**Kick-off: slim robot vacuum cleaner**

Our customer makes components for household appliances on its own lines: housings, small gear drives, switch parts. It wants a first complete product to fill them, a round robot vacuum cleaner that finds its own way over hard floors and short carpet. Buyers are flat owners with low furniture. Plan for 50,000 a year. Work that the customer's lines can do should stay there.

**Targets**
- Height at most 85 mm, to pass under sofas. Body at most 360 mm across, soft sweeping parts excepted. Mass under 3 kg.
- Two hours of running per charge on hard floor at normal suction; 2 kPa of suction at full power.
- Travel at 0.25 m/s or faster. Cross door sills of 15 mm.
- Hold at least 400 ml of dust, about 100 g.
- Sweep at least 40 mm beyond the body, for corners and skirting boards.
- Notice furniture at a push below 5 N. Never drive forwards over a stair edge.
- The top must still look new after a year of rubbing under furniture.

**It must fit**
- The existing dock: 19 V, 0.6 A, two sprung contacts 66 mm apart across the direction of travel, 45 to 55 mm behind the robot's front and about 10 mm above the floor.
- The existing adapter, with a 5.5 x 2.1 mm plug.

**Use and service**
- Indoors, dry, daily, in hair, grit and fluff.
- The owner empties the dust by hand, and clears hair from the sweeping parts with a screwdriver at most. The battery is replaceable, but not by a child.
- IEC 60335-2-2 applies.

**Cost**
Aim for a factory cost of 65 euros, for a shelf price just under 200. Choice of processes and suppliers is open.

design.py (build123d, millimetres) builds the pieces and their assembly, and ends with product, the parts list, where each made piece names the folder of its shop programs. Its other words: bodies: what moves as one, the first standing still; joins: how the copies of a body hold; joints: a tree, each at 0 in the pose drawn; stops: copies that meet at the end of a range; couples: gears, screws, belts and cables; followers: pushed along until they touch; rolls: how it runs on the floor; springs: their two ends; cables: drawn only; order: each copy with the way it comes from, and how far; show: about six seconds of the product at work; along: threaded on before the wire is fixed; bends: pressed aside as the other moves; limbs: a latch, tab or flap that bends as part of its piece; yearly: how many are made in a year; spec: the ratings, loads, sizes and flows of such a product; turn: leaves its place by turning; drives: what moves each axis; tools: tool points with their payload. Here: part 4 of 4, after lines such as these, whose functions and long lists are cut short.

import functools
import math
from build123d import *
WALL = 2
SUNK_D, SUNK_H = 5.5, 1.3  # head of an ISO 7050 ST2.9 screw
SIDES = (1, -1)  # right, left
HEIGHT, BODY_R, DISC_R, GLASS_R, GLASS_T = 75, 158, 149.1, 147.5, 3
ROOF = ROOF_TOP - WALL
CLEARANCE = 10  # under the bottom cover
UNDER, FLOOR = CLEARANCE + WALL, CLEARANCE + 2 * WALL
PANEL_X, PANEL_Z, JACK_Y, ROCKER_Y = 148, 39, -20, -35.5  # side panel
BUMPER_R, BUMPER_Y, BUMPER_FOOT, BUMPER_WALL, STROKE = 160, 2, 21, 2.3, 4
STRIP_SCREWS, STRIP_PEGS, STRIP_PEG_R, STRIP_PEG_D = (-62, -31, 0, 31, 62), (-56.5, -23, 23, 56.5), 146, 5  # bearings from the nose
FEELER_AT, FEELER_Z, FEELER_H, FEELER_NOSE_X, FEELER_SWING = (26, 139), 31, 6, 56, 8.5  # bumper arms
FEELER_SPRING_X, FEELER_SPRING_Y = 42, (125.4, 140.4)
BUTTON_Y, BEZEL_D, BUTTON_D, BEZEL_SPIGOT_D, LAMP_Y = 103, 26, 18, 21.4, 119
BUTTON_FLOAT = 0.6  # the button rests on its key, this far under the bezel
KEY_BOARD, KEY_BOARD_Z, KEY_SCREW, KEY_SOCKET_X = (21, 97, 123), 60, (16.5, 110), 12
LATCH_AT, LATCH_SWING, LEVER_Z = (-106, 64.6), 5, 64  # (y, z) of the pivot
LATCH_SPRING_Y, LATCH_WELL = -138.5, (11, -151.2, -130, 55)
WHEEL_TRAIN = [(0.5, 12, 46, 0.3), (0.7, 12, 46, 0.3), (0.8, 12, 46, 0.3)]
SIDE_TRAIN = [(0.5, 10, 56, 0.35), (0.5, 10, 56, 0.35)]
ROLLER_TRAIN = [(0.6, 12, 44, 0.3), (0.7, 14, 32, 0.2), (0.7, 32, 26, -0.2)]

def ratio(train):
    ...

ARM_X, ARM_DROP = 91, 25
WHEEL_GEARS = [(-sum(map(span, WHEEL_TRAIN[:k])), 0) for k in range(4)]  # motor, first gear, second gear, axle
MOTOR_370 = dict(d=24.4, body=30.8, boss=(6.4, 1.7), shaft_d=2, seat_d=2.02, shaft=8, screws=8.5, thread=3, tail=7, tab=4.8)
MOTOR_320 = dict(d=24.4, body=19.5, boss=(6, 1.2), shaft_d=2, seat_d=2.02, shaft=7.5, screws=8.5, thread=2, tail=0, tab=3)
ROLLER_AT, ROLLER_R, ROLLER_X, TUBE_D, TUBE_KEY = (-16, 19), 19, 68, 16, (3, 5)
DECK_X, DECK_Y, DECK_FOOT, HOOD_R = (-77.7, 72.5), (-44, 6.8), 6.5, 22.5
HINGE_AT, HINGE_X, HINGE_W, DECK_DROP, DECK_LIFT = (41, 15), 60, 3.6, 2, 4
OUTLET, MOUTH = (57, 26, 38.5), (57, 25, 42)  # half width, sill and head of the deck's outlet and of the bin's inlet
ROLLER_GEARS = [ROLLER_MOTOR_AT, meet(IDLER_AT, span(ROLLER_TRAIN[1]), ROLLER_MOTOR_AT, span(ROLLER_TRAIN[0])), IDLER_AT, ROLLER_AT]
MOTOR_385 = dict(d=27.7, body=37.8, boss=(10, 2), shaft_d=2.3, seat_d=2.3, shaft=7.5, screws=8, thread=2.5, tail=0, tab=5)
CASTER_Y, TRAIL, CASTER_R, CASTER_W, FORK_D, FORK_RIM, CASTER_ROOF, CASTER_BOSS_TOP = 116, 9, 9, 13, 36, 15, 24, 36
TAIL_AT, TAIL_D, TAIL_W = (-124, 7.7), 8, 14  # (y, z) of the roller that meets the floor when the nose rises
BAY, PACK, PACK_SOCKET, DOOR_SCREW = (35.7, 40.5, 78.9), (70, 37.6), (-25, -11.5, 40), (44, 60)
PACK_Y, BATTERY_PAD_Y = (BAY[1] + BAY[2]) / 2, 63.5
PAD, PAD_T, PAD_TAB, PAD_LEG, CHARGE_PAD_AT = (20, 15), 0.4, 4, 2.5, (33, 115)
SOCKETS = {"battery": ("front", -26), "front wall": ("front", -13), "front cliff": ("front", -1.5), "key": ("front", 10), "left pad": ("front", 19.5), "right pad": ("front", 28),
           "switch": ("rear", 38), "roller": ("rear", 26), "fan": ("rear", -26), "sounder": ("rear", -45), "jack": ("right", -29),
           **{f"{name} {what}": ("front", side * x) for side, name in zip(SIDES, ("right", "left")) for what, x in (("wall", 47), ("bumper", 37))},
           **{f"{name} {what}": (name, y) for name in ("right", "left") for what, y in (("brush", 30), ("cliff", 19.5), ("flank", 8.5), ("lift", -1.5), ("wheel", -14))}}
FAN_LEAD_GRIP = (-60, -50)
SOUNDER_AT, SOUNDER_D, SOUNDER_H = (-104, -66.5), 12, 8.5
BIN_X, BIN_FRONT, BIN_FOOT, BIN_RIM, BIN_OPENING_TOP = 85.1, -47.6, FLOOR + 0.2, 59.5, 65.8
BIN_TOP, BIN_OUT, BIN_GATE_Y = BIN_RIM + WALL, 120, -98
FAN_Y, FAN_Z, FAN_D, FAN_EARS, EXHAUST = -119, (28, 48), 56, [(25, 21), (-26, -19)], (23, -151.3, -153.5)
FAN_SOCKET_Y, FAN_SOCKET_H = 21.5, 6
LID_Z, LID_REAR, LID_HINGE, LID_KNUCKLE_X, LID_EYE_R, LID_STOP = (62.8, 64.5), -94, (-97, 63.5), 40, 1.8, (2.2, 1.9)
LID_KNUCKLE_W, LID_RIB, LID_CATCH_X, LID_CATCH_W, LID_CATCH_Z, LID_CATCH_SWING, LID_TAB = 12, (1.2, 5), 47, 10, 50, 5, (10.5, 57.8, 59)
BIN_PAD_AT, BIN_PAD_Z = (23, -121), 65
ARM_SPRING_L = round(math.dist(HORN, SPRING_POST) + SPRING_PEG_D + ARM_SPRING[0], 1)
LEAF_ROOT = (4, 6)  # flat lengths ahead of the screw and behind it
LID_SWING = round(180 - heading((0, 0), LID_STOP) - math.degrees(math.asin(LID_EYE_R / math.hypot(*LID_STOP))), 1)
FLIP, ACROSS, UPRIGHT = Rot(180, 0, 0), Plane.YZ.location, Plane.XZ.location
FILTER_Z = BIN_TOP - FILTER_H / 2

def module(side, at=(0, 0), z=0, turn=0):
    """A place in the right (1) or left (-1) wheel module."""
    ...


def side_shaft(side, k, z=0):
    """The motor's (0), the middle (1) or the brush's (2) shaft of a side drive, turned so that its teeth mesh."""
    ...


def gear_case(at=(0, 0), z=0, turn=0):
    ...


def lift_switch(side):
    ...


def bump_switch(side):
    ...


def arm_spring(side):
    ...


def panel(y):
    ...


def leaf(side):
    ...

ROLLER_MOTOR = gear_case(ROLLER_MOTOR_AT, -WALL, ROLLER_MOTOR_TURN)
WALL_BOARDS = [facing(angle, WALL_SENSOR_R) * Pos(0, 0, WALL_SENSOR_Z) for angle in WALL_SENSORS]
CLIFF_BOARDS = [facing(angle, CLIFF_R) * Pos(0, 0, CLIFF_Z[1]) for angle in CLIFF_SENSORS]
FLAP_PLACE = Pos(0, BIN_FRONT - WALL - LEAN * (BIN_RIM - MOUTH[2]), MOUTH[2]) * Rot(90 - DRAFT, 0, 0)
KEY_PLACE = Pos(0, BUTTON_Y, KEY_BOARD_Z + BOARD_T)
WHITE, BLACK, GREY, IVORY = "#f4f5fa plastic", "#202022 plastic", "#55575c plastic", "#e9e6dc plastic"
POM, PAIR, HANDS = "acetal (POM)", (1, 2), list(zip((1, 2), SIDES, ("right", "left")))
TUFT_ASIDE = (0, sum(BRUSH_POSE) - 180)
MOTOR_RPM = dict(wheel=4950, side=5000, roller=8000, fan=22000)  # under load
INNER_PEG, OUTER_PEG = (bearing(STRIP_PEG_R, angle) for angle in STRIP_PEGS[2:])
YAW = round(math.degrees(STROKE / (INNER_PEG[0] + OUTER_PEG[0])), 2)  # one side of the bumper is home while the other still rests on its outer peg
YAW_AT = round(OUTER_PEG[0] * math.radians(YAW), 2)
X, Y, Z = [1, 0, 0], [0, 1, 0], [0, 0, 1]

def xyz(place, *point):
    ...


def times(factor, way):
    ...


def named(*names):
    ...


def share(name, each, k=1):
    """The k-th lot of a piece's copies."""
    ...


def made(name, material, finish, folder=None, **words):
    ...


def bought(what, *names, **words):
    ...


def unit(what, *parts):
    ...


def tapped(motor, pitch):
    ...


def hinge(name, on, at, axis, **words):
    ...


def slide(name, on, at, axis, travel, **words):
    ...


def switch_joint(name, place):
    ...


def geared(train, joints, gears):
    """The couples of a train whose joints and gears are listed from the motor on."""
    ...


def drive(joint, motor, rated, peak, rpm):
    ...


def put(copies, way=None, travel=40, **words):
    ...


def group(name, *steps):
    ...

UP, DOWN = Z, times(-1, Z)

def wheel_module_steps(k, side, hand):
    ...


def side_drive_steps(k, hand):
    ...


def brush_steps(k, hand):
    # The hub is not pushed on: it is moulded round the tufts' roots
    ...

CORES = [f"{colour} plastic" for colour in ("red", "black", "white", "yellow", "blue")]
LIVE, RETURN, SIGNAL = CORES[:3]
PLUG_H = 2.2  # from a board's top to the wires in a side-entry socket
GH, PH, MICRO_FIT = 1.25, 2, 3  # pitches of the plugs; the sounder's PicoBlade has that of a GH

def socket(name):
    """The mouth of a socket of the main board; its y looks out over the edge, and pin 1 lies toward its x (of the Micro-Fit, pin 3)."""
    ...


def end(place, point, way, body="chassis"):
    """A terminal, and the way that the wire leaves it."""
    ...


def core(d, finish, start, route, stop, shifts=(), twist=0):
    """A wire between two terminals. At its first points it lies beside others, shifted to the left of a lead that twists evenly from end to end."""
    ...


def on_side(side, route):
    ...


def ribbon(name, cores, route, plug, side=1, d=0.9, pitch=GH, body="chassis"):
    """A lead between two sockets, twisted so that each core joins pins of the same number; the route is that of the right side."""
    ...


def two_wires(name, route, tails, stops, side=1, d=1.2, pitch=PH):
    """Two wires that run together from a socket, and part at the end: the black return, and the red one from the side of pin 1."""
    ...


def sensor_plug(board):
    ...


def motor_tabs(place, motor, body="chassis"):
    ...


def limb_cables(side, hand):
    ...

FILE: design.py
def cables():
    pad_tab, battery_x = (PAD[1] / 2 - 1.5, 0, WALL + PAD_T), SOCKETS["battery"][1]
    return [
        # The pack's lead lies in a loop round the foam pad, so that the pack comes out through its door and is unplugged there.
        *ribbon("battery", (RETURN, SIGNAL, LIVE), [(battery_x, 91, 57.5), (battery_x, 83.5, 52), (-19, 74.3, 52), (22, 74.3, 52), (30, 66, 52), (30, 54, 52), (22, 47.5, 52)],
                Pos(0, PACK_Y, UNDER) * Pos(*PACK_SOCKET) * Rot(0, 0, -90), d=1.5, pitch=MICRO_FIT),
        *[one for _, side, hand in HANDS for one in limb_cables(side, hand)],
        *ribbon("front wall", CORES, [(-13, 93, 58.5), (-12, 102, 53.5), (-5, 120, 51.5)], sensor_plug(WALL_BOARDS[2])),
        *ribbon("front cliff", CORES[:4], [(-1.5, 93, 58), (-1.5, 104, 51), (-1, 121, 43), (0, 130, 36)], sensor_plug(CLIFF_BOARDS[1])),
        *ribbon("key", CORES, [(8, 88.5, 58), (5, 88, 40), (11, 90, 33), (17, 92, 40), (14, 92.5, 58)], KEY_PLACE * Pos(KEY_SOCKET_X, KEY_BOARD[1] + 1 - BUTTON_Y, PLUG_H) * Rot(0, 0, 180)),
        *[core(1, finish, end(socket(f"{hand} pad"), (0, 0, 0), Y), route, end(Pos(side * CHARGE_PAD_AT[0], CHARGE_PAD_AT[1], CLEARANCE) * Rot(0, 0, -90), pad_tab, Z))
          for (_, side, hand), finish, route in zip(HANDS, CORES, ([(27.5, 89.5, 58), (24.5, 93, 44), (26, 104, 32), (32, 108.5, 21)], [(19.8, 90, 58), (21.5, 95, 44), (12, 95.5, 33), (-18, 98, 31), (-31, 107.5, 21)]))],
        *two_wires("roller", [(25, -14, 63), (24, -20, 56), (23, -15, 48.5), (22, 0, 47)], ([(22.5, 10, 45)], [(21, 15, 39)]), motor_tabs(ROLLER_MOTOR, MOTOR_385, "deck")),
        *two_wires("switch", [(44, -18, 63.8), (70, -33, 62), (90, -41, 61), (112, -47, 51)], ([(124, -43, 42)], [(124, -43, 37)]),
                   [end(panel(ROCKER_Y), (x, 0, -16.4), (0, -0.6, -0.8)) for x in (0, 5)], pitch=2 * PH),  # pins 3 and 1
        *two_wires("jack", [(76, 3, 63.8), (78, -20, 63), (89, -35, 62), (110, -37, 60), (127, -35, 55)], ([(129.5, -28, 42)], [(131.5, -27, 46)]),
                   [end(panel(JACK_Y), (x, 0, -13), (0, -0.5, -0.87)) for x in (2.6, 0)]),  # the sleeve to pin 3, the centre to pin 2
        *two_wires("sounder", [(-50, -18, 63.8), (-70, -33, 62), (-90, -41, 61), (-102, -54, 52)], ([(-101, -65, 36)], [(-107, -65, 36)]),
                   [end(Pos(*SOUNDER_AT, FLOOR), (x, 0, SOUNDER_H + 3.5), Z) for x in (3.25, -3.25)], d=0.9, pitch=GH),
        # The fan's lead lies in a loop on the well's roof, so that it is plugged in with the top shell held 120 above its place.
        *two_wires("fan", [(-27, -13, 63), (-38, -15, 59.2), (-66, -13, 58.8), (-76, -21, 58.8), (-66, -29, 58.8), (-36, -30, 58.8), (-14, -29.5, 58.8), (6, -29, 59.2), (16, -30, 60.4), (19, -34, 62.6), (12, -38, 65), (1, -42, 67.6),
                           *((0, y, ROOF - 1.6) for y in FAN_LEAD_GRIP[::-1])], ([(5, -68, 68.4), (21, -80, 68.4)], [(-5, -68, 68.4), (-21, -80, 68.4)]),
                   [end(leaf(side), (1 - LEAF_ROOT[0], 0, 0.4), times(-1, X)) for side in SIDES]),
        # The blower's lead is soldered to the pads in the cover, and is long enough to be plugged in while the cover is held 60 above the bin.
        *[core(1.2, finish, end(Pos(side * BIN_PAD_AT[0], BIN_PAD_AT[1], BIN_PAD_Z) * FLIP, (-side * pad_tab[0], *pad_tab[1:]), Z, "bin"),
               on_side(side, [(17, -125, 56.5), (17, -140, 53), (22, -146, 52), (27, -140, 51), (26, -120, 51), (23, -108, 52), (12, -101, 56), (4.5, -98.5, 57.8)]),
               end(Pos(side, FAN_Y + FAN_SOCKET_Y, FAN_Z[1] + FAN_SOCKET_H), (0, 0, 0), Z, "bin")) for side, finish in zip(SIDES, (RETURN, LIVE))]]


product = {
    "name": "Slim round robot vacuum cleaner",
    "yearly": 50000,
    "pieces": {
        **made("Chassis", "ABS", BLACK), **made("Top shell", "ABS", WHITE), **made("Bumper", "ABS", WHITE), **made("Window", "acrylic", "#2a1418 plastic"),
        **made("Rubber strip", "rubber EPDM", "#d8d9de rubber"), **made("Retaining strip", "ABS", BLACK), **made("Bumper arm", POM, IVORY),
        **made("Bezel", "ABS", "chrome"), **made("Button", "PC", "#c9cacc paint"), **made("Light pipe", "PC", "clear"),
        **made("Latch cap", "ABS", "#cfc2b8 paint"), **made("Latch lever", POM, BLACK),
        **made("Bottom cover", "ABS", BLACK), **made("Battery door", "ABS", BLACK), **made("Battery pad", "foam", "black foam"),
        **made("Sensor carrier", "ABS", BLACK), **made("Cliff holder", "ABS", BLACK), **made("Cliff lens", "PC", "clear"),
        **made("Charging pad", "brass C260", "nickel", "contact_pad", set=True), **made("Bin pad", "brass C260", "nickel", "contact_pad", set=True),
        **made("Contact leaf", "phosphor bronze", "nickel", flexible=True),
        **made("Caster fork", POM, BLACK), **made("Caster roller", POM, IVORY), **made("Caster stem", "cold-heading steel C10C", "nickel"), **made("Tail roller", POM, IVORY),
        **{name: piece for hand in ("Right", "Left") for part in ("wheel housing", "wheel plate", "arm case", "arm lid") for name, piece in made(f"{hand} {part}", "ABS", BLACK).items()},
        **made("Wheel pinion", "brass C360", "brass"), **made("First gear", POM, IVORY), **made("Second gear", POM, IVORY), **made("Axle gear", POM, IVORY),
        **made("Axle", "free-cutting steel 11SMnPb30", "nickel"), **made("Hub", POM, GREY), **made("Tyre", "TPE", "black rubber"),
        **made("Side case", "ABS", BLACK), **made("Side lid", "ABS", BLACK), **made("Side pinion", "brass C360", "brass"), **made("Side gear", POM, IVORY),
        **made("Brush gear", POM, IVORY), **made("Brush hub", "PP", BLACK), **made("Felt washer", "felt", "grey felt"),
        **made("Deck", "ABS", BLACK), **made("Guard", "ABS", GREY), **made("Lip", "rubber NBR", "black rubber"), **made("Gear plate", "PA6", BLACK), **made("Gear cover", "PA6", BLACK),
        **made("Roller pinion", "brass C360", "brass"), **made("Roller gear", POM, IVORY), **made("Idler", POM, IVORY), **made("Socket gear", POM, IVORY),
        **made("Roller tube", "aluminium 6063-T6", "aluminium"), **made("Right vanes", "rubber NR", "#4a4d52 rubber"), **made("Left vanes", "rubber NR", "#4a4d52 rubber"),
        **made("Drive end", "ABS", GREY), **made("Idle end", "ABS", GREY), **made("Bearing cap", POM, GREY),
        **made("Bin", "ABS", WHITE), **made("Bin cover", "ABS", WHITE), **made("Bin lid", "PC", "clear"), **made("Mesh frame", "ABS", GREY), **made("Mesh", "fabric", "white fabric"), **made("Flap", "rubber NBR", "grey rubber"),
        **made("Prefilter", "foam", "black foam"), **made("Lid gasket", "foam", "black foam"), **made("Filter gasket", "foam", "black foam"), **made("Fan gasket", "foam", "black foam"),
        **made("Inlet seal", "rubber EPDM", "black rubber", flexible=True),  # 30 Shore A
        **made("Arm spring", "spring steel", "steel"), **made("Bumper spring", "spring steel", "steel"), **made("Latch spring", "spring steel", "steel"),
        **{name: piece for board in ("Main", "Key", "Wall", "Cliff", "Encoder") for name, piece in made(f"{board} board", "FR4", "green plastic").items()},
        **bought("toughened glass 295 x 3, cut to drawing, white on the back", "Top plate", material="glass", finish="#f6f8fd paint", grams=503),
        **bought("lithium-ion pack 4S1P 18650, 14.4 V 2600 mAh, with protection board and thermistor", "Battery", material="PVC", finish="blue plastic", grams=195),
        **bought("pleated HEPA filter 63 x 45 x 10", "HEPA filter", material="paper", finish="white plastic", grams=9),
        **bought("tuft of nylon bristles 64 long, fused at the root", "Tuft", material="PA6", finish="#151517 plastic", grams=0.4, flexible=True),
        **bought("ferrite ring magnet 11 x 2 x 2.5, 8 poles", "Encoder magnet", material="ferrite", finish="#2b2b2b plastic", grams=1.1),
        **unit("brushed DC motor RK-370, 12 V, 6000 rpm, 0.25 A, shaft 2 x 8 with a knurled end, with a tail shaft", ("Wheel motor", "steel", "zinc steel", 54.4, tapped(MOTOR_370, 0.5)), ("Wheel motor shaft", "steel", "steel", 1.2)),
        **unit("brushed DC motor RF-320, 12 V, 5500 rpm, 0.1 A, shaft 2 x 7.5 with a knurled end, with a varistor", ("Side motor", "steel", "zinc steel", 30.1, tapped(MOTOR_320, 0.4)), ("Side motor shaft", "steel", "steel", 0.3)),
        **unit("brushed DC motor RS-385, 12 V, 9500 rpm, 0.8 A, shaft 2.3 x 7.5, with a varistor", ("Roller motor", "steel", "zinc steel", 75.3, tapped(MOTOR_385, 0.45)), ("Roller motor shaft", "steel", "steel", 0.4)),
        **unit("centrifugal blower 56 x 20 with brushless motor and driver, 12 V 20 W, 22000 rpm, 2 kPa, slowed by its supply down to 7 V", ("Blower", "PBT", BLACK, 58), ("Impeller", "PBT", BLACK, 17)),
        **unit("lever microswitch 12.8 x 6.5 x 5.8, 3 A 125 V", *[part for use in ("Bump", "Lift") for part in ((f"{use} switch", "PBT", BLACK, 0.5), (f"{use} lever", "stainless steel 301", "stainless steel", 0.1))]),
        **unit("tactile switch 6 x 6 x 5, surface mount, 1.6 N", ("Key switch", "PA6", BLACK, 0.25), ("Key plunger", POM, GREY, 0.03)),
        **unit("rectangular rocker switch 15 x 10.5, cut-out 13.5 x 8.5, 1-pole, 3 A", ("Power switch", "PA6", BLACK, 1.4), ("Power rocker", "PA6", BLACK, 0.5)),
        **bought("magnetic sounder 12 x 8.5, 5 V, 42 ohm", "Sounder", material="PBT", finish=BLACK, grams=2),
        **bought("split rubber grommet for an 8 mm hole, 8 x 4, 1.5 mm panel", "Grommet", material="rubber", finish="black rubber", grams=0.35, flexible=True),
        **bought("JACK 5.5x2.1", "Jack"), **bought("ISO4035 M8x1", "Jack nut"), **bought("DIN6799 4", "Axle clip"),
        **bought("round wire grip ring 4.4 x 0.4, for a 4 mm caster stem", "Caster clip", material="spring steel", finish="steel", flexible=True),
        **bought("sintered bronze bush 5 x 9 x 5", "Axle bush", material="sintered bronze", finish="bronze", grams=1.5),
        **bought("sintered bronze bush 6 x 10 x 6", "Side bush", material="sintered bronze", finish="bronze", grams=2),
        **bought("sintered bronze bush 3 x 6 x 4", "Roller bush", material="sintered bronze", finish="bronze", grams=0.6),
        **bought("sintered bronze bush 4 x 7 x 3", "Socket bush", material="sintered bronze", finish="bronze", grams=0.5),
        **unit("sealed ball bearing 6700-2RS, 10 x 15 x 4", ("Roller bearing outer", "steel", "steel", 1.3), ("Roller bearing inner", "steel", "steel", 0.6)),
        **bought("knurled steel pin 3 x 12 with a flat head 4.5 x 1, shank h11, straight knurl at the tip", "Roller pin", material="steel", finish="steel"),
        **bought("ISO2338 2x12", "Side pin"), **bought("ISO2338 2x14", "Arm pin"),  # shut in between blind holes
        **{name: {"bought": f"knurled steel pin {size}, straight knurl {where}", "material": "steel", "finish": "steel"} for name, size, where in (
            ("Lid pin", "1.5 x 20", "at one end"), ("Gear case pin", "2 x 12", "at one end"), ("Brush pin", "2 x 12", "at one end"), ("Latch pin", "2 x 20", "at one end"),
            ("Tail pin", "2 x 20", "at one end"), ("Caster pin", "3 x 20", "at one end"), ("Deck pin", "3 x 20", "in the middle"))},
        **bought("ISO7045 M2x4", "Side motor screw"), **bought("ISO7045 M2.5x5", "Roller motor screw"), **bought("ISO7045 M3x5", "Wheel motor screw"),  # with a nylon locking patch
        **bought("TAPPING 2x4", "Leaf screw"), **bought("TAPPING 2x10", "Bump switch screw", "Lift switch screw"),
        **bought("TAPPING 2.2x6.5", "Key board screw", "Wall board screw", "Latch cap screw"),
        **bought("TAPPING 2.2x9.5", "Cliff board screw", "Arm screw", "Brush screw", "Strip screw"), **bought("TAPPING 2.9x13", "Shell screw", "Side case screw", "Gear case screw"),
        **bought("TAPPING 2.9x9.5", "Main board screw", "Carrier screw", "Module screw", "Blower screw"),
        **bought("countersunk tapping screw ISO 7050 ST2.9 x 9.5", "Cover screw", "Door screw", "Housing screw", "Gear plate screw", "Bin screw", material="steel", finish="zinc steel", grams=0.4,
                 threads=[{"male": True, "d": 2.9, "pitch": -1.1, "from": [0, 0, -SUNK_H - 0.1], "to": [0, 0, -9.5]}]),
    },
    "bodies": {
        "chassis": ["Chassis-1"],
        **{f"{hand} {body}": copies for k, _, hand in HANDS for body, copies in {
            "arm": [*named(f"{hand.capitalize()} arm case", f"{hand.capitalize()} arm lid"), f"Wheel motor-{k}", f"Encoder board-{k}", *share("Wheel motor screw", 2, k),
                    *share("Arm screw", 4, k), *share("Arm pin", 2, k), *share("Axle bush", 2, k)],
            "wheel": [f"{name}-{k}" for name in ("Axle", "Axle gear", "Hub", "Tyre", "Axle clip")],
            "second gear": [f"Second gear-{k}"], "first gear": [f"First gear-{k}"],
            "wheel rotor": [f"{name}-{k}" for name in ("Wheel motor shaft", "Wheel pinion", "Encoder magnet")],
            "lift lever": [f"Lift lever-{k}"], "bumper arm": [f"Bumper arm-{k}"], "bump lever": [f"Bump lever-{k}"],
            "brush": [f"Brush gear-{k}", f"Brush pin-{k}", f"Brush hub-{k}", f"Brush screw-{k}", *share("Tuft", 3, k)],
            "side gear": [f"Side gear-{k}"], "side rotor": [f"Side motor shaft-{k}", f"Side pinion-{k}"]}.items()},
        "deck": [*named("Deck", "Guard", "Lip", "Gear plate", "Gear cover", "Gear plate screw", "Roller motor", "Bearing cap", "Roller bush", "Socket bush", "Roller bearing outer"),
                 *(copy for name in ("Deck pin", "Gear case screw", "Roller motor screw", "Gear case pin") for copy in share(name, 2))],
        "roller": named("Roller tube", "Right vanes", "Left vanes", "Drive end", "Idle end", "Roller pin", "Socket gear", "Roller bearing inner"),
        "idler": ["Idler-1"], "roller gear": ["Roller gear-1"], "roller rotor": named("Roller motor shaft", "Roller pinion"),
        "caster": named("Caster fork", "Caster stem", "Caster clip", "Caster pin"), "caster roller": ["Caster roller-1"], "tail roller": ["Tail roller-1"],
        "bumper": [*named("Bumper", "Window", "Rubber strip", "Retaining strip"), *share("Strip screw", len(STRIP_SCREWS))],
        "button": ["Button-1"], "key": ["Key plunger-1"], "rocker": ["Power rocker-1"],
        "bin": [*named("Bin", "Bin cover", "Inlet seal", "Filter gasket", "Flap", "Mesh frame", "Mesh", "Prefilter", "HEPA filter", "Blower", "Fan gasket", "Latch pin", "Latch spring"), *share("Bin screw", 4),
                *(copy for name in ("Bin pad", "Lid pin", "Blower screw") for copy in share(name, 2))],
        "fan": ["Impeller-1"], "lid": named("Bin lid", "Lid gasket"), "latch": [*named("Latch lever", "Latch cap"), *share("Latch cap screw", 2)],
    },
    "joins": [
        # Glass, pads, gaskets and rubber strips are held by adhesive tape, whose thickness is not drawn
        *[[f"{a}-1", f"{b}-1", how] for how, pairs in {
            "glue": [("Top plate", "Top shell"), ("Bezel", "Top shell"), ("Light pipe", "Top shell"), ("Battery pad", "Chassis"), ("Window", "Bumper"), ("Rubber strip", "Bumper"),
                     ("Lip", "Guard"), ("Inlet seal", "Bin"), ("Filter gasket", "Bin"), ("Flap", "Bin"), ("Fan gasket", "Blower"), ("Lid gasket", "Bin lid"), ("Mesh", "Mesh frame"),
                     ("Drive end", "Roller tube"), ("Idle end", "Roller tube"), ("Right vanes", "Roller tube"), ("Left vanes", "Roller tube"), ("Sounder", "Chassis"),
                     ("Bin cover", "Bin")],  # the screws hold the cover; this is a peelable sealant on the wall tops and in the pads' slots
            "press": [("Caster stem", "Caster fork"), ("Caster pin", "Caster fork"), ("Roller pinion", "Roller motor shaft"),
                      ("Roller pin", "Idle end"), ("Roller bush", "Bearing cap"), ("Latch pin", "Bin cover"),
                      ("Socket bush", "Gear cover"), ("Roller bearing outer", "Gear plate"), ("Socket gear", "Roller bearing inner"), ("Tail pin", "Chassis")],
            "snap": [("Power switch", "Chassis"), ("Grommet", "Chassis"), ("Guard", "Deck"), ("Caster clip", "Caster stem")], "solder": [("Key switch", "Key board")]}.items() for a, b in pairs],
        *[[f"{a}-{k}", f"{b}-{k}", how] for k in PAIR for a, b, how in (
            ("Wheel pinion", "Wheel motor shaft", "press"), ("Encoder magnet", "Wheel motor shaft", "glue"), ("Encoder board", "Wheel motor", "solder"), ("Axle gear", "Axle", "press"),
            ("Tyre", "Hub", "overmould"), ("Axle clip", "Axle", "snap"), ("Side pinion", "Side motor shaft", "press"), ("Side pin", "Side case", "press"), ("Side bush", "Side case", "press"),
            ("Brush pin", "Brush gear", "press"))],
        *[[f"{a}-{k}", f"{b}-1", how] for k in PAIR for a, b, how in (
            ("Charging pad", "Bottom cover", "stake"), ("Bin pad", "Bin cover", "stake"), ("Deck pin", "Deck", "press"),
            ("Gear case pin", "Gear plate", "press"), ("Lid pin", "Bin cover", "press"))],
        *[[copy, f"{hand.capitalize()} {seat}-1", "press"] for k, _, hand in HANDS for copies, seat in (
            (share("Arm pin", 2, k), "arm case"), (share("Axle bush", 2, k), "arm lid")) for copy in copies],
        *[[copy, f"Brush hub-{k}", "overmould"] for k in PAIR for copy in share("Tuft", 3, k)],
        *[[copy, f"Cliff holder-{k}", "glue"] for k in (1, 2, 3) for copy in share("Cliff lens", 2, k)],
    ],
    "joints": [
        *[joint for k, side, hand in HANDS for joint in (
            hinge(f"{hand} arm", "chassis", xyz(module(side)), X, range=[0, ARM_DROP], lifted=True, after={f"{hand} brush": TUFT_ASIDE[k - 1]}),
            *[hinge(f"{hand} {name}", f"{hand} arm", xyz(module(side, at, 5)), times(-1, X)) for name, at in zip(("wheel rotor", "first gear", "second gear", "wheel"), WHEEL_GEARS)],
            switch_joint(f"{hand} lift lever", lift_switch(side)),
            *[hinge(f"{hand} {name}", "chassis", xyz(side_shaft(side, n, 30)), times(side, Z)) for n, name in enumerate(("side rotor", "side gear", "brush"))],
            hinge(f"{hand} bumper arm", "chassis", (side * FEELER_AT[0], FEELER_AT[1], FEELER_Z), times(-side, Z), range=[0, FEELER_SWING]),
            switch_joint(f"{hand} bump lever", bump_switch(side)))],
        hinge("deck", "chassis", (0, *HINGE_AT), times(-1, X), range=[-DECK_DROP, DECK_LIFT], holds_by="load", lifted=True),  # it rides on the floor, and hangs on its stop over a dip
        *[hinge(name, "deck", xyz(gear_case(at, 5)), times(-1, X)) for name, at in zip(("roller rotor", "roller gear", "idler", "roller"), ROLLER_GEARS)],
        hinge("caster", "chassis", (0, CASTER_Y, CASTER_ROOF), Z),
        hinge("caster roller", "caster", (0, CASTER_Y - TRAIL, CASTER_R), times(-1, X)),
        hinge("tail roller", "chassis", (0, *TAIL_AT), times(-1, X)),
        {**hinge("bumper", "chassis", (0, INNER_PEG[1], FEELER_Z), times(-1, Y), range={"slide": [0, STROKE], "turn": [-YAW, YAW]}, after={"bumper.slide": YAW_AT}), "type": "turn-slide", "about": Z},
        {**slide("button", "chassis", (0, BUTTON_Y, HEIGHT), DOWN, 0.25), "range": [-BUTTON_FLOAT, 0.25]},
        slide("key", "chassis", xyz(KEY_PLACE, 0, 0, 5), DOWN, 0.25),
        hinge("rocker", "chassis", xyz(panel(ROCKER_Y), 0, 0, 0.75), Y, range=[0, 22], holds_by=named("Power rocker", "Power switch")),
        slide("bin", "chassis", (0, FAN_Y, BIN_FOOT), times(-1, Y), BIN_OUT, comes_out=True, after={"latch": LATCH_SWING}),
        hinge("latch", "bin", (0, *LATCH_AT), X, range=[0, LATCH_SWING]),
        # The latch is held down only until its hook is clear, and the catches only until the lid has risen
        hinge("lid", "bin", (0, *LID_HINGE), X, range=[0, LID_SWING], after={"latch": LATCH_SWING, "bin": BIN_OUT, "right catch": LID_CATCH_SWING, "left catch": LID_CATCH_SWING}, holds_by=named("Bin lid", "Bin")),
        hinge("fan", "bin", (0, FAN_Y, FAN_Z[0]), Z),
    ],
    "limbs": [
        *[{"name": f"{hand} catch", "of": "Bin lid-1", "at": [side * LID_CATCH_X, BIN_FRONT + 2.1, LID_Z[0] - 0.1], "axis": X, "range": [0, LID_CATCH_SWING],
           "box": [[side * LID_CATCH_X - LID_CATCH_W / 2 - 1, BIN_FRONT + 0.3, LID_CATCH_Z - 3], [side * LID_CATCH_X + LID_CATCH_W / 2 + 1, BIN_FRONT + LID_TAB[0] + 1, LID_Z[0] - 0.1]]} for _, side, hand in HANDS],
        {"name": "flap", "of": "Flap-1", "box": [[-MOUTH[0] - 4, MOUTH[1] - MOUTH[2] - 3, -1], [MOUTH[0] + 4, 1, 1.5]], "at": xyz(FLAP_PLACE, 0, 1, 0.25), "axis": times(-1, X), "range": [0, 70]},
    ],
    "stops": [
        *[{"joint": f"{hand} arm", "at": at, "between": named(f"{hand.capitalize()} arm case", f"{hand.capitalize()} wheel plate")} for _, _, hand in HANDS for at in (0, ARM_DROP)],
        *[{"joint": "bumper.slide", "at": at, "between": named("Retaining strip", "Chassis")} for at in (0, STROKE)],
        {"joint": "deck", "at": -DECK_DROP, "between": named("Deck", "Bottom cover")}, {"joint": "deck", "at": DECK_LIFT, "between": named("Deck", "Chassis")},
        {"joint": "button", "at": -BUTTON_FLOAT, "between": named("Button", "Bezel")},
        {"joint": "latch", "at": 0, "between": named("Latch lever", "Bin cover")}, {"joint": "latch", "at": LATCH_SWING, "between": named("Latch cap", "Bin cover")},
        {"joint": "lid", "at": LID_SWING, "between": named("Bin lid", "Bin cover")},
    ],
    "couples": [
        *[couple for k, _, hand in HANDS for couple in (
            *geared(WHEEL_TRAIN, [f"{hand} {name}" for name in ("wheel rotor", "first gear", "second gear", "wheel")], [f"{name}-{k}" for name in ("Wheel pinion", "First gear", "Second gear", "Axle gear")]),
            *geared(SIDE_TRAIN, [f"{hand} {name}" for name in ("side rotor", "side gear", "brush")], [f"{name}-{k}" for name in ("Side pinion", "Side gear", "Brush gear")]))],
        *geared(ROLLER_TRAIN, ["roller rotor", "roller gear", "idler", "roller"], named("Roller pinion", "Roller gear", "Idler", "Socket gear")),
    ],
    "followers": [
        *[{"joint": f"{hand} {joint}", "between": between, "toward": -1} for k, _, hand in HANDS for joint, between in (
            ("bumper arm", [f"Bumper arm-{k}", "Bumper-1"]), ("bump lever", [f"Bump lever-{k}", f"Bumper arm-{k}"]), ("lift lever", [f"Lift lever-{k}", f"{hand.capitalize()} arm lid-1"]))],
        {"joint": "key", "between": named("Key plunger", "Button"), "toward": -1},
    ],
    "springs": [
        *[{"copy": f"Arm spring-{k}", "from": [f"{hand} arm", xyz(arm_spring(side))], "to": ["chassis", xyz(arm_spring(side), 0, 0, ARM_SPRING_L)]} for k, side, hand in HANDS],
        *[{"copy": f"Bumper spring-{k}", "from": ["chassis", [side * FEELER_SPRING_X, FEELER_SPRING_Y[0], FEELER_Z]],
           "to": [f"{hand} bumper arm", [side * FEELER_SPRING_X, FEELER_SPRING_Y[1], FEELER_Z]]} for k, side, hand in HANDS],
        {"copy": "Latch spring-1", "from": ["bin", [0, LATCH_SPRING_Y, LATCH_WELL[3]]], "to": ["latch", [0, LATCH_SPRING_Y, LEVER_Z]]},
    ],
    "bends": [*([f"Contact leaf-{k}", f"Bin pad-{k}"] for k in PAIR), named("Inlet seal", "Deck")],
    "rolls": {"along": Y, "wheels": [["right wheel", "Tyre-1"], ["left wheel", "Tyre-2"], ["caster roller", "Caster roller-1"]]},
    "drives": [
        *[drive(f"{hand} wheel", [f"Wheel motor-{k}", f"Wheel motor shaft-{k}"], 0.12, 0.4, MOTOR_RPM["wheel"] / ratio(WHEEL_TRAIN)) for k, _, hand in HANDS],
        *[drive(f"{hand} brush", [f"Side motor-{k}", f"Side motor shaft-{k}"], 0.025, 0.1, MOTOR_RPM["side"] / ratio(SIDE_TRAIN)) for k, _, hand in HANDS],
        drive("roller", named("Roller motor", "Roller motor shaft"), 0.045, 0.12, MOTOR_RPM["roller"] / ratio(ROLLER_TRAIN)),
        drive("fan", named("Blower", "Impeller"), 0.006, 0.012, MOTOR_RPM["fan"]),
    ],
    # Supply: the pack (14.4 V, 2.6 Ah, 5 A at most) feeds the main board through the "battery" lead, a slow 4 A fuse and a transistor that the rocker ("switch" lead) turns on; off, it cuts all drives, on the dock too.
    # Charging: 19 V, 0.6 A from the pads ("right pad", "left pad") or the jack ("jack") feeds a BQ24650, which needs no controller: 0.65 A up to 16.76 V, a tenth of that into a flat pack, and none outside 0 to 45 C.
    # Rails: 14.4 V for the brushed motors, pulsed down to 12 V; 7 to 12 V, 3 A from a step-down converter for the blower; 5 V, 1 A from a second one, which the pack or the 19 V feeds, for the sounder ("sounder" lead);
    # 3.3 V, 0.5 A from that for controller, gyroscope, Wi-Fi, encoders and infrared boards.
    # Wheel motors (0.25 A, held to 0.59 A): one DRV8870 bridge each, started at 1 m/s2 at most; the "wheel" ribbon also carries the encoder's supply and Hall pulses.
    # Side motors (0.1 A) and roller motor (0.8 A, held to 2 A): one low-side transistor with a shunt and a diode each; "brush" and "roller" leads.
    # Blower (1.7 A at 12 V): the "fan" lead, by way of the contact leaves and the bin's pads; a shunt tells its load, and whether the bin is in.
    # Inputs: "lift" and "bumper" microswitches (both wheels at full drop halt all drives); "wall", "flank" and "cliff" ribbons to the infrared boards; the "key" ribbon to the button and its lights.
    "cables": cables(),
    "tools": [{"on": "Bin-1", "at": [0, BIN_FRONT - 15, FILTER_Z], "payload_kg": 0.1}],
    "order": [
        put("Chassis-1"), put("Battery pad-1", DOWN, 60), put("Sounder-1", UP), put("Tail roller-1", DOWN), put("Tail pin-1", X, 24),
        *[step for k in (1, 2, 3) for step in (group(f"cliff sensor {k}", put(f"Cliff holder-{k}"), put(share("Cliff lens", 2, k), DOWN), put(f"Cliff board-{k}", UP)), put(f"@cliff sensor {k}", UP, 60))],
        put(share("Cliff board screw", 3), UP), put(named("Power switch", "Power rocker"), X), put("Jack-1", X), put("Jack nut-1", times(-1, X), 14),
        *[step for hand in HANDS for step in wheel_module_steps(*hand)],
        put("Retaining strip-1", UP, 60),
        *[step for k, _, hand in HANDS for step in side_drive_steps(k, hand)],
        *[put([f"Bump switch-{k}", f"Bump lever-{k}"], UP) for k in PAIR], put(share("Bump switch screw", 2), UP), put(share("Bumper arm", 2), UP), put(share("Bumper spring", 2), UP),

        group("caster", put("Caster fork-1"), put("Caster stem-1", UP), put("Caster roller-1", DOWN), put("Caster pin-1", X), put("Caster clip-1", UP)), put("@caster", DOWN),
        group("carrier", put("Sensor carrier-1"), put(share("Wall board", 5), UP), put(share("Wall board screw", 5), UP)), put("@carrier", UP), put(share("Carrier screw", 4), UP),
        group("gear cover", put("Gear cover-1"), put("Socket bush-1", times(-1, X))),
        group("gear case", put("Gear plate-1"), put(named("Roller bearing outer", "Roller bearing inner"), X), put(named("Roller motor", "Roller motor shaft"), times(-1, X)), put(share("Roller motor screw", 2), X), put("Roller pinion-1", X),
              put(share("Gear case pin", 2), X), put("Roller gear-1", X), put("Socket gear-1", X), put("Idler-1", X), put("@gear cover", X), put("Gear plate screw-1", times(-1, X))),
        group("deck", put("Deck-1"), *[put(f"Deck pin-{k}", times(side, X)) for k, side, _ in HANDS], put("@gear case", X, 60), put(share("Gear case screw", 2), times(-1, X), 14)),
        put("@deck", DOWN, 60), put("Grommet-1", UP),
        group("bottom cover", put("Bottom cover-1"), put(share("Charging pad", 2), DOWN)), put("@bottom cover", DOWN), put(share("Cover screw", 6), DOWN),
        put("Main board-1", UP), put(share("Main board screw", 4), UP),
        group("key board", put("Key board-1"), put(named("Key switch", "Key plunger"), UP)),
        group("top", put("Top shell-1"), put("Top plate-1", UP), put("Bezel-1", UP), put("Button-1", DOWN), put("Light pipe-1", DOWN), put("@key board", DOWN),
              put(share("Key board screw", 2), DOWN), put(share("Contact leaf", 2), DOWN), put(share("Leaf screw", 2), DOWN)),
        group("blower", put(named("Blower", "Impeller")), put("Fan gasket-1", times(-1, Y))),
        group("latch", put("Latch lever-1"), put("Latch cap-1", UP), put(share("Latch cap screw", 2), DOWN)),
        group("bin cover", put("Bin cover-1"), put(share("Bin pad", 2), UP), put("Latch spring-1", UP), put("@latch", UP), put("Latch pin-1", X, 24)),
        group("lid", put("Bin lid-1"), put("Lid gasket-1", DOWN)), group("mesh", put("Mesh frame-1"), put("Mesh-1", Y)),
        group("bin", put("Bin-1"), put("Flap-1", path=[[0, -5, 0], [0, 0, 50]]), put("Inlet seal-1", Y), put("Filter gasket-1", path=[[0, 3, 0], [0, 0, 50]]),
              put("@blower", UP, 50), put(share("Blower screw", 2), UP), put("@bin cover", UP),
              put(share("Bin screw", 4), UP), put("HEPA filter-1", UP, 60), put("@mesh", UP, 60), put("Prefilter-1", UP, 60), put("@lid", UP), *[put(f"Lid pin-{k}", times(side, X), 22) for k, side, _ in HANDS]),
        put("@bin", times(-1, Y), BIN_OUT), put("@top", UP, 60), put(share("Shell screw", 6), DOWN, 60),
        group("bumper", put("Bumper-1"), put("Window-1", Y), put("Rubber strip-1", Y)), put("@bumper", Y, 170), put(share("Strip screw", 5), DOWN),
        put("Battery-1", DOWN, 50), put("Battery door-1", DOWN), put(share("Door screw", 2), DOWN),
        group("bearing cap", put("Bearing cap-1"), put("Roller pin-1", X), put("Roller bush-1", X)),
        group("roller", put("Roller tube-1"), put("Right vanes-1", X, 80), put("Left vanes-1", times(-1, X), 80), put("Drive end-1", X), put("Idle end-1", times(-1, X)),
              put("@bearing cap", times(-1, X))),
        put("@roller", path=[[-5, 0, 0], [0, 0, -45]]),
        group("guard", put("Guard-1"), put("Lip-1", path=[[0, 4, 1.2], [0, 0, -20]])), put("@guard", DOWN),
        *[step for k, _, hand in HANDS for step in brush_steps(k, hand)],
    ],
    "show": [
        {"move": {"button": 0.25}, "seconds": 0.3}, {"move": {"button": 0}, "seconds": 0.2}, {"light": True, "seconds": 0.3},
        {"move": {"roll": 300, "right brush": 1440, "left brush": 1440, "roller": 3600, "fan": 7200}, "seconds": 2.5, "steady": True},
        {"move": {"bumper.slide": STROKE, "deck": DECK_LIFT}, "seconds": 0.3},
        {"move": {"roll": 150, "bumper.slide": 0, "deck": 0, "caster": 180, "right brush": 2160, "left brush": 2160, "roller": 5400, "fan": 10800}, "seconds": 1.3},
        {"move": {"latch": LATCH_SWING}, "seconds": 0.3}, {"move": {"bin": BIN_OUT}, "seconds": 0.9},
    ],
    # The mass is an estimate for a robot of this size with a glass top. On a hard floor at normal suction the wheels take 2.2 W, the side brushes 1.2, the roller 4.8, the blower at 8.5 V 7.5
    # and the electronics 1.8, out of 37 Wh. With every motor at its rating and full suction it takes 40 W and runs 55 minutes.
    "spec": {"size": [320, 320, HEIGHT], "grams": 2600, "volts": 14.4, "watts": 18, "run_hours": 2,
             "flows": [{"of": "air", "bar": 0.02, "in": [0, ROLLER_AT[0] + 14, DECK_FOOT], "out": [10, 1.5 - BODY_R, 36.1], "open": {"flap": 60}}]},
}
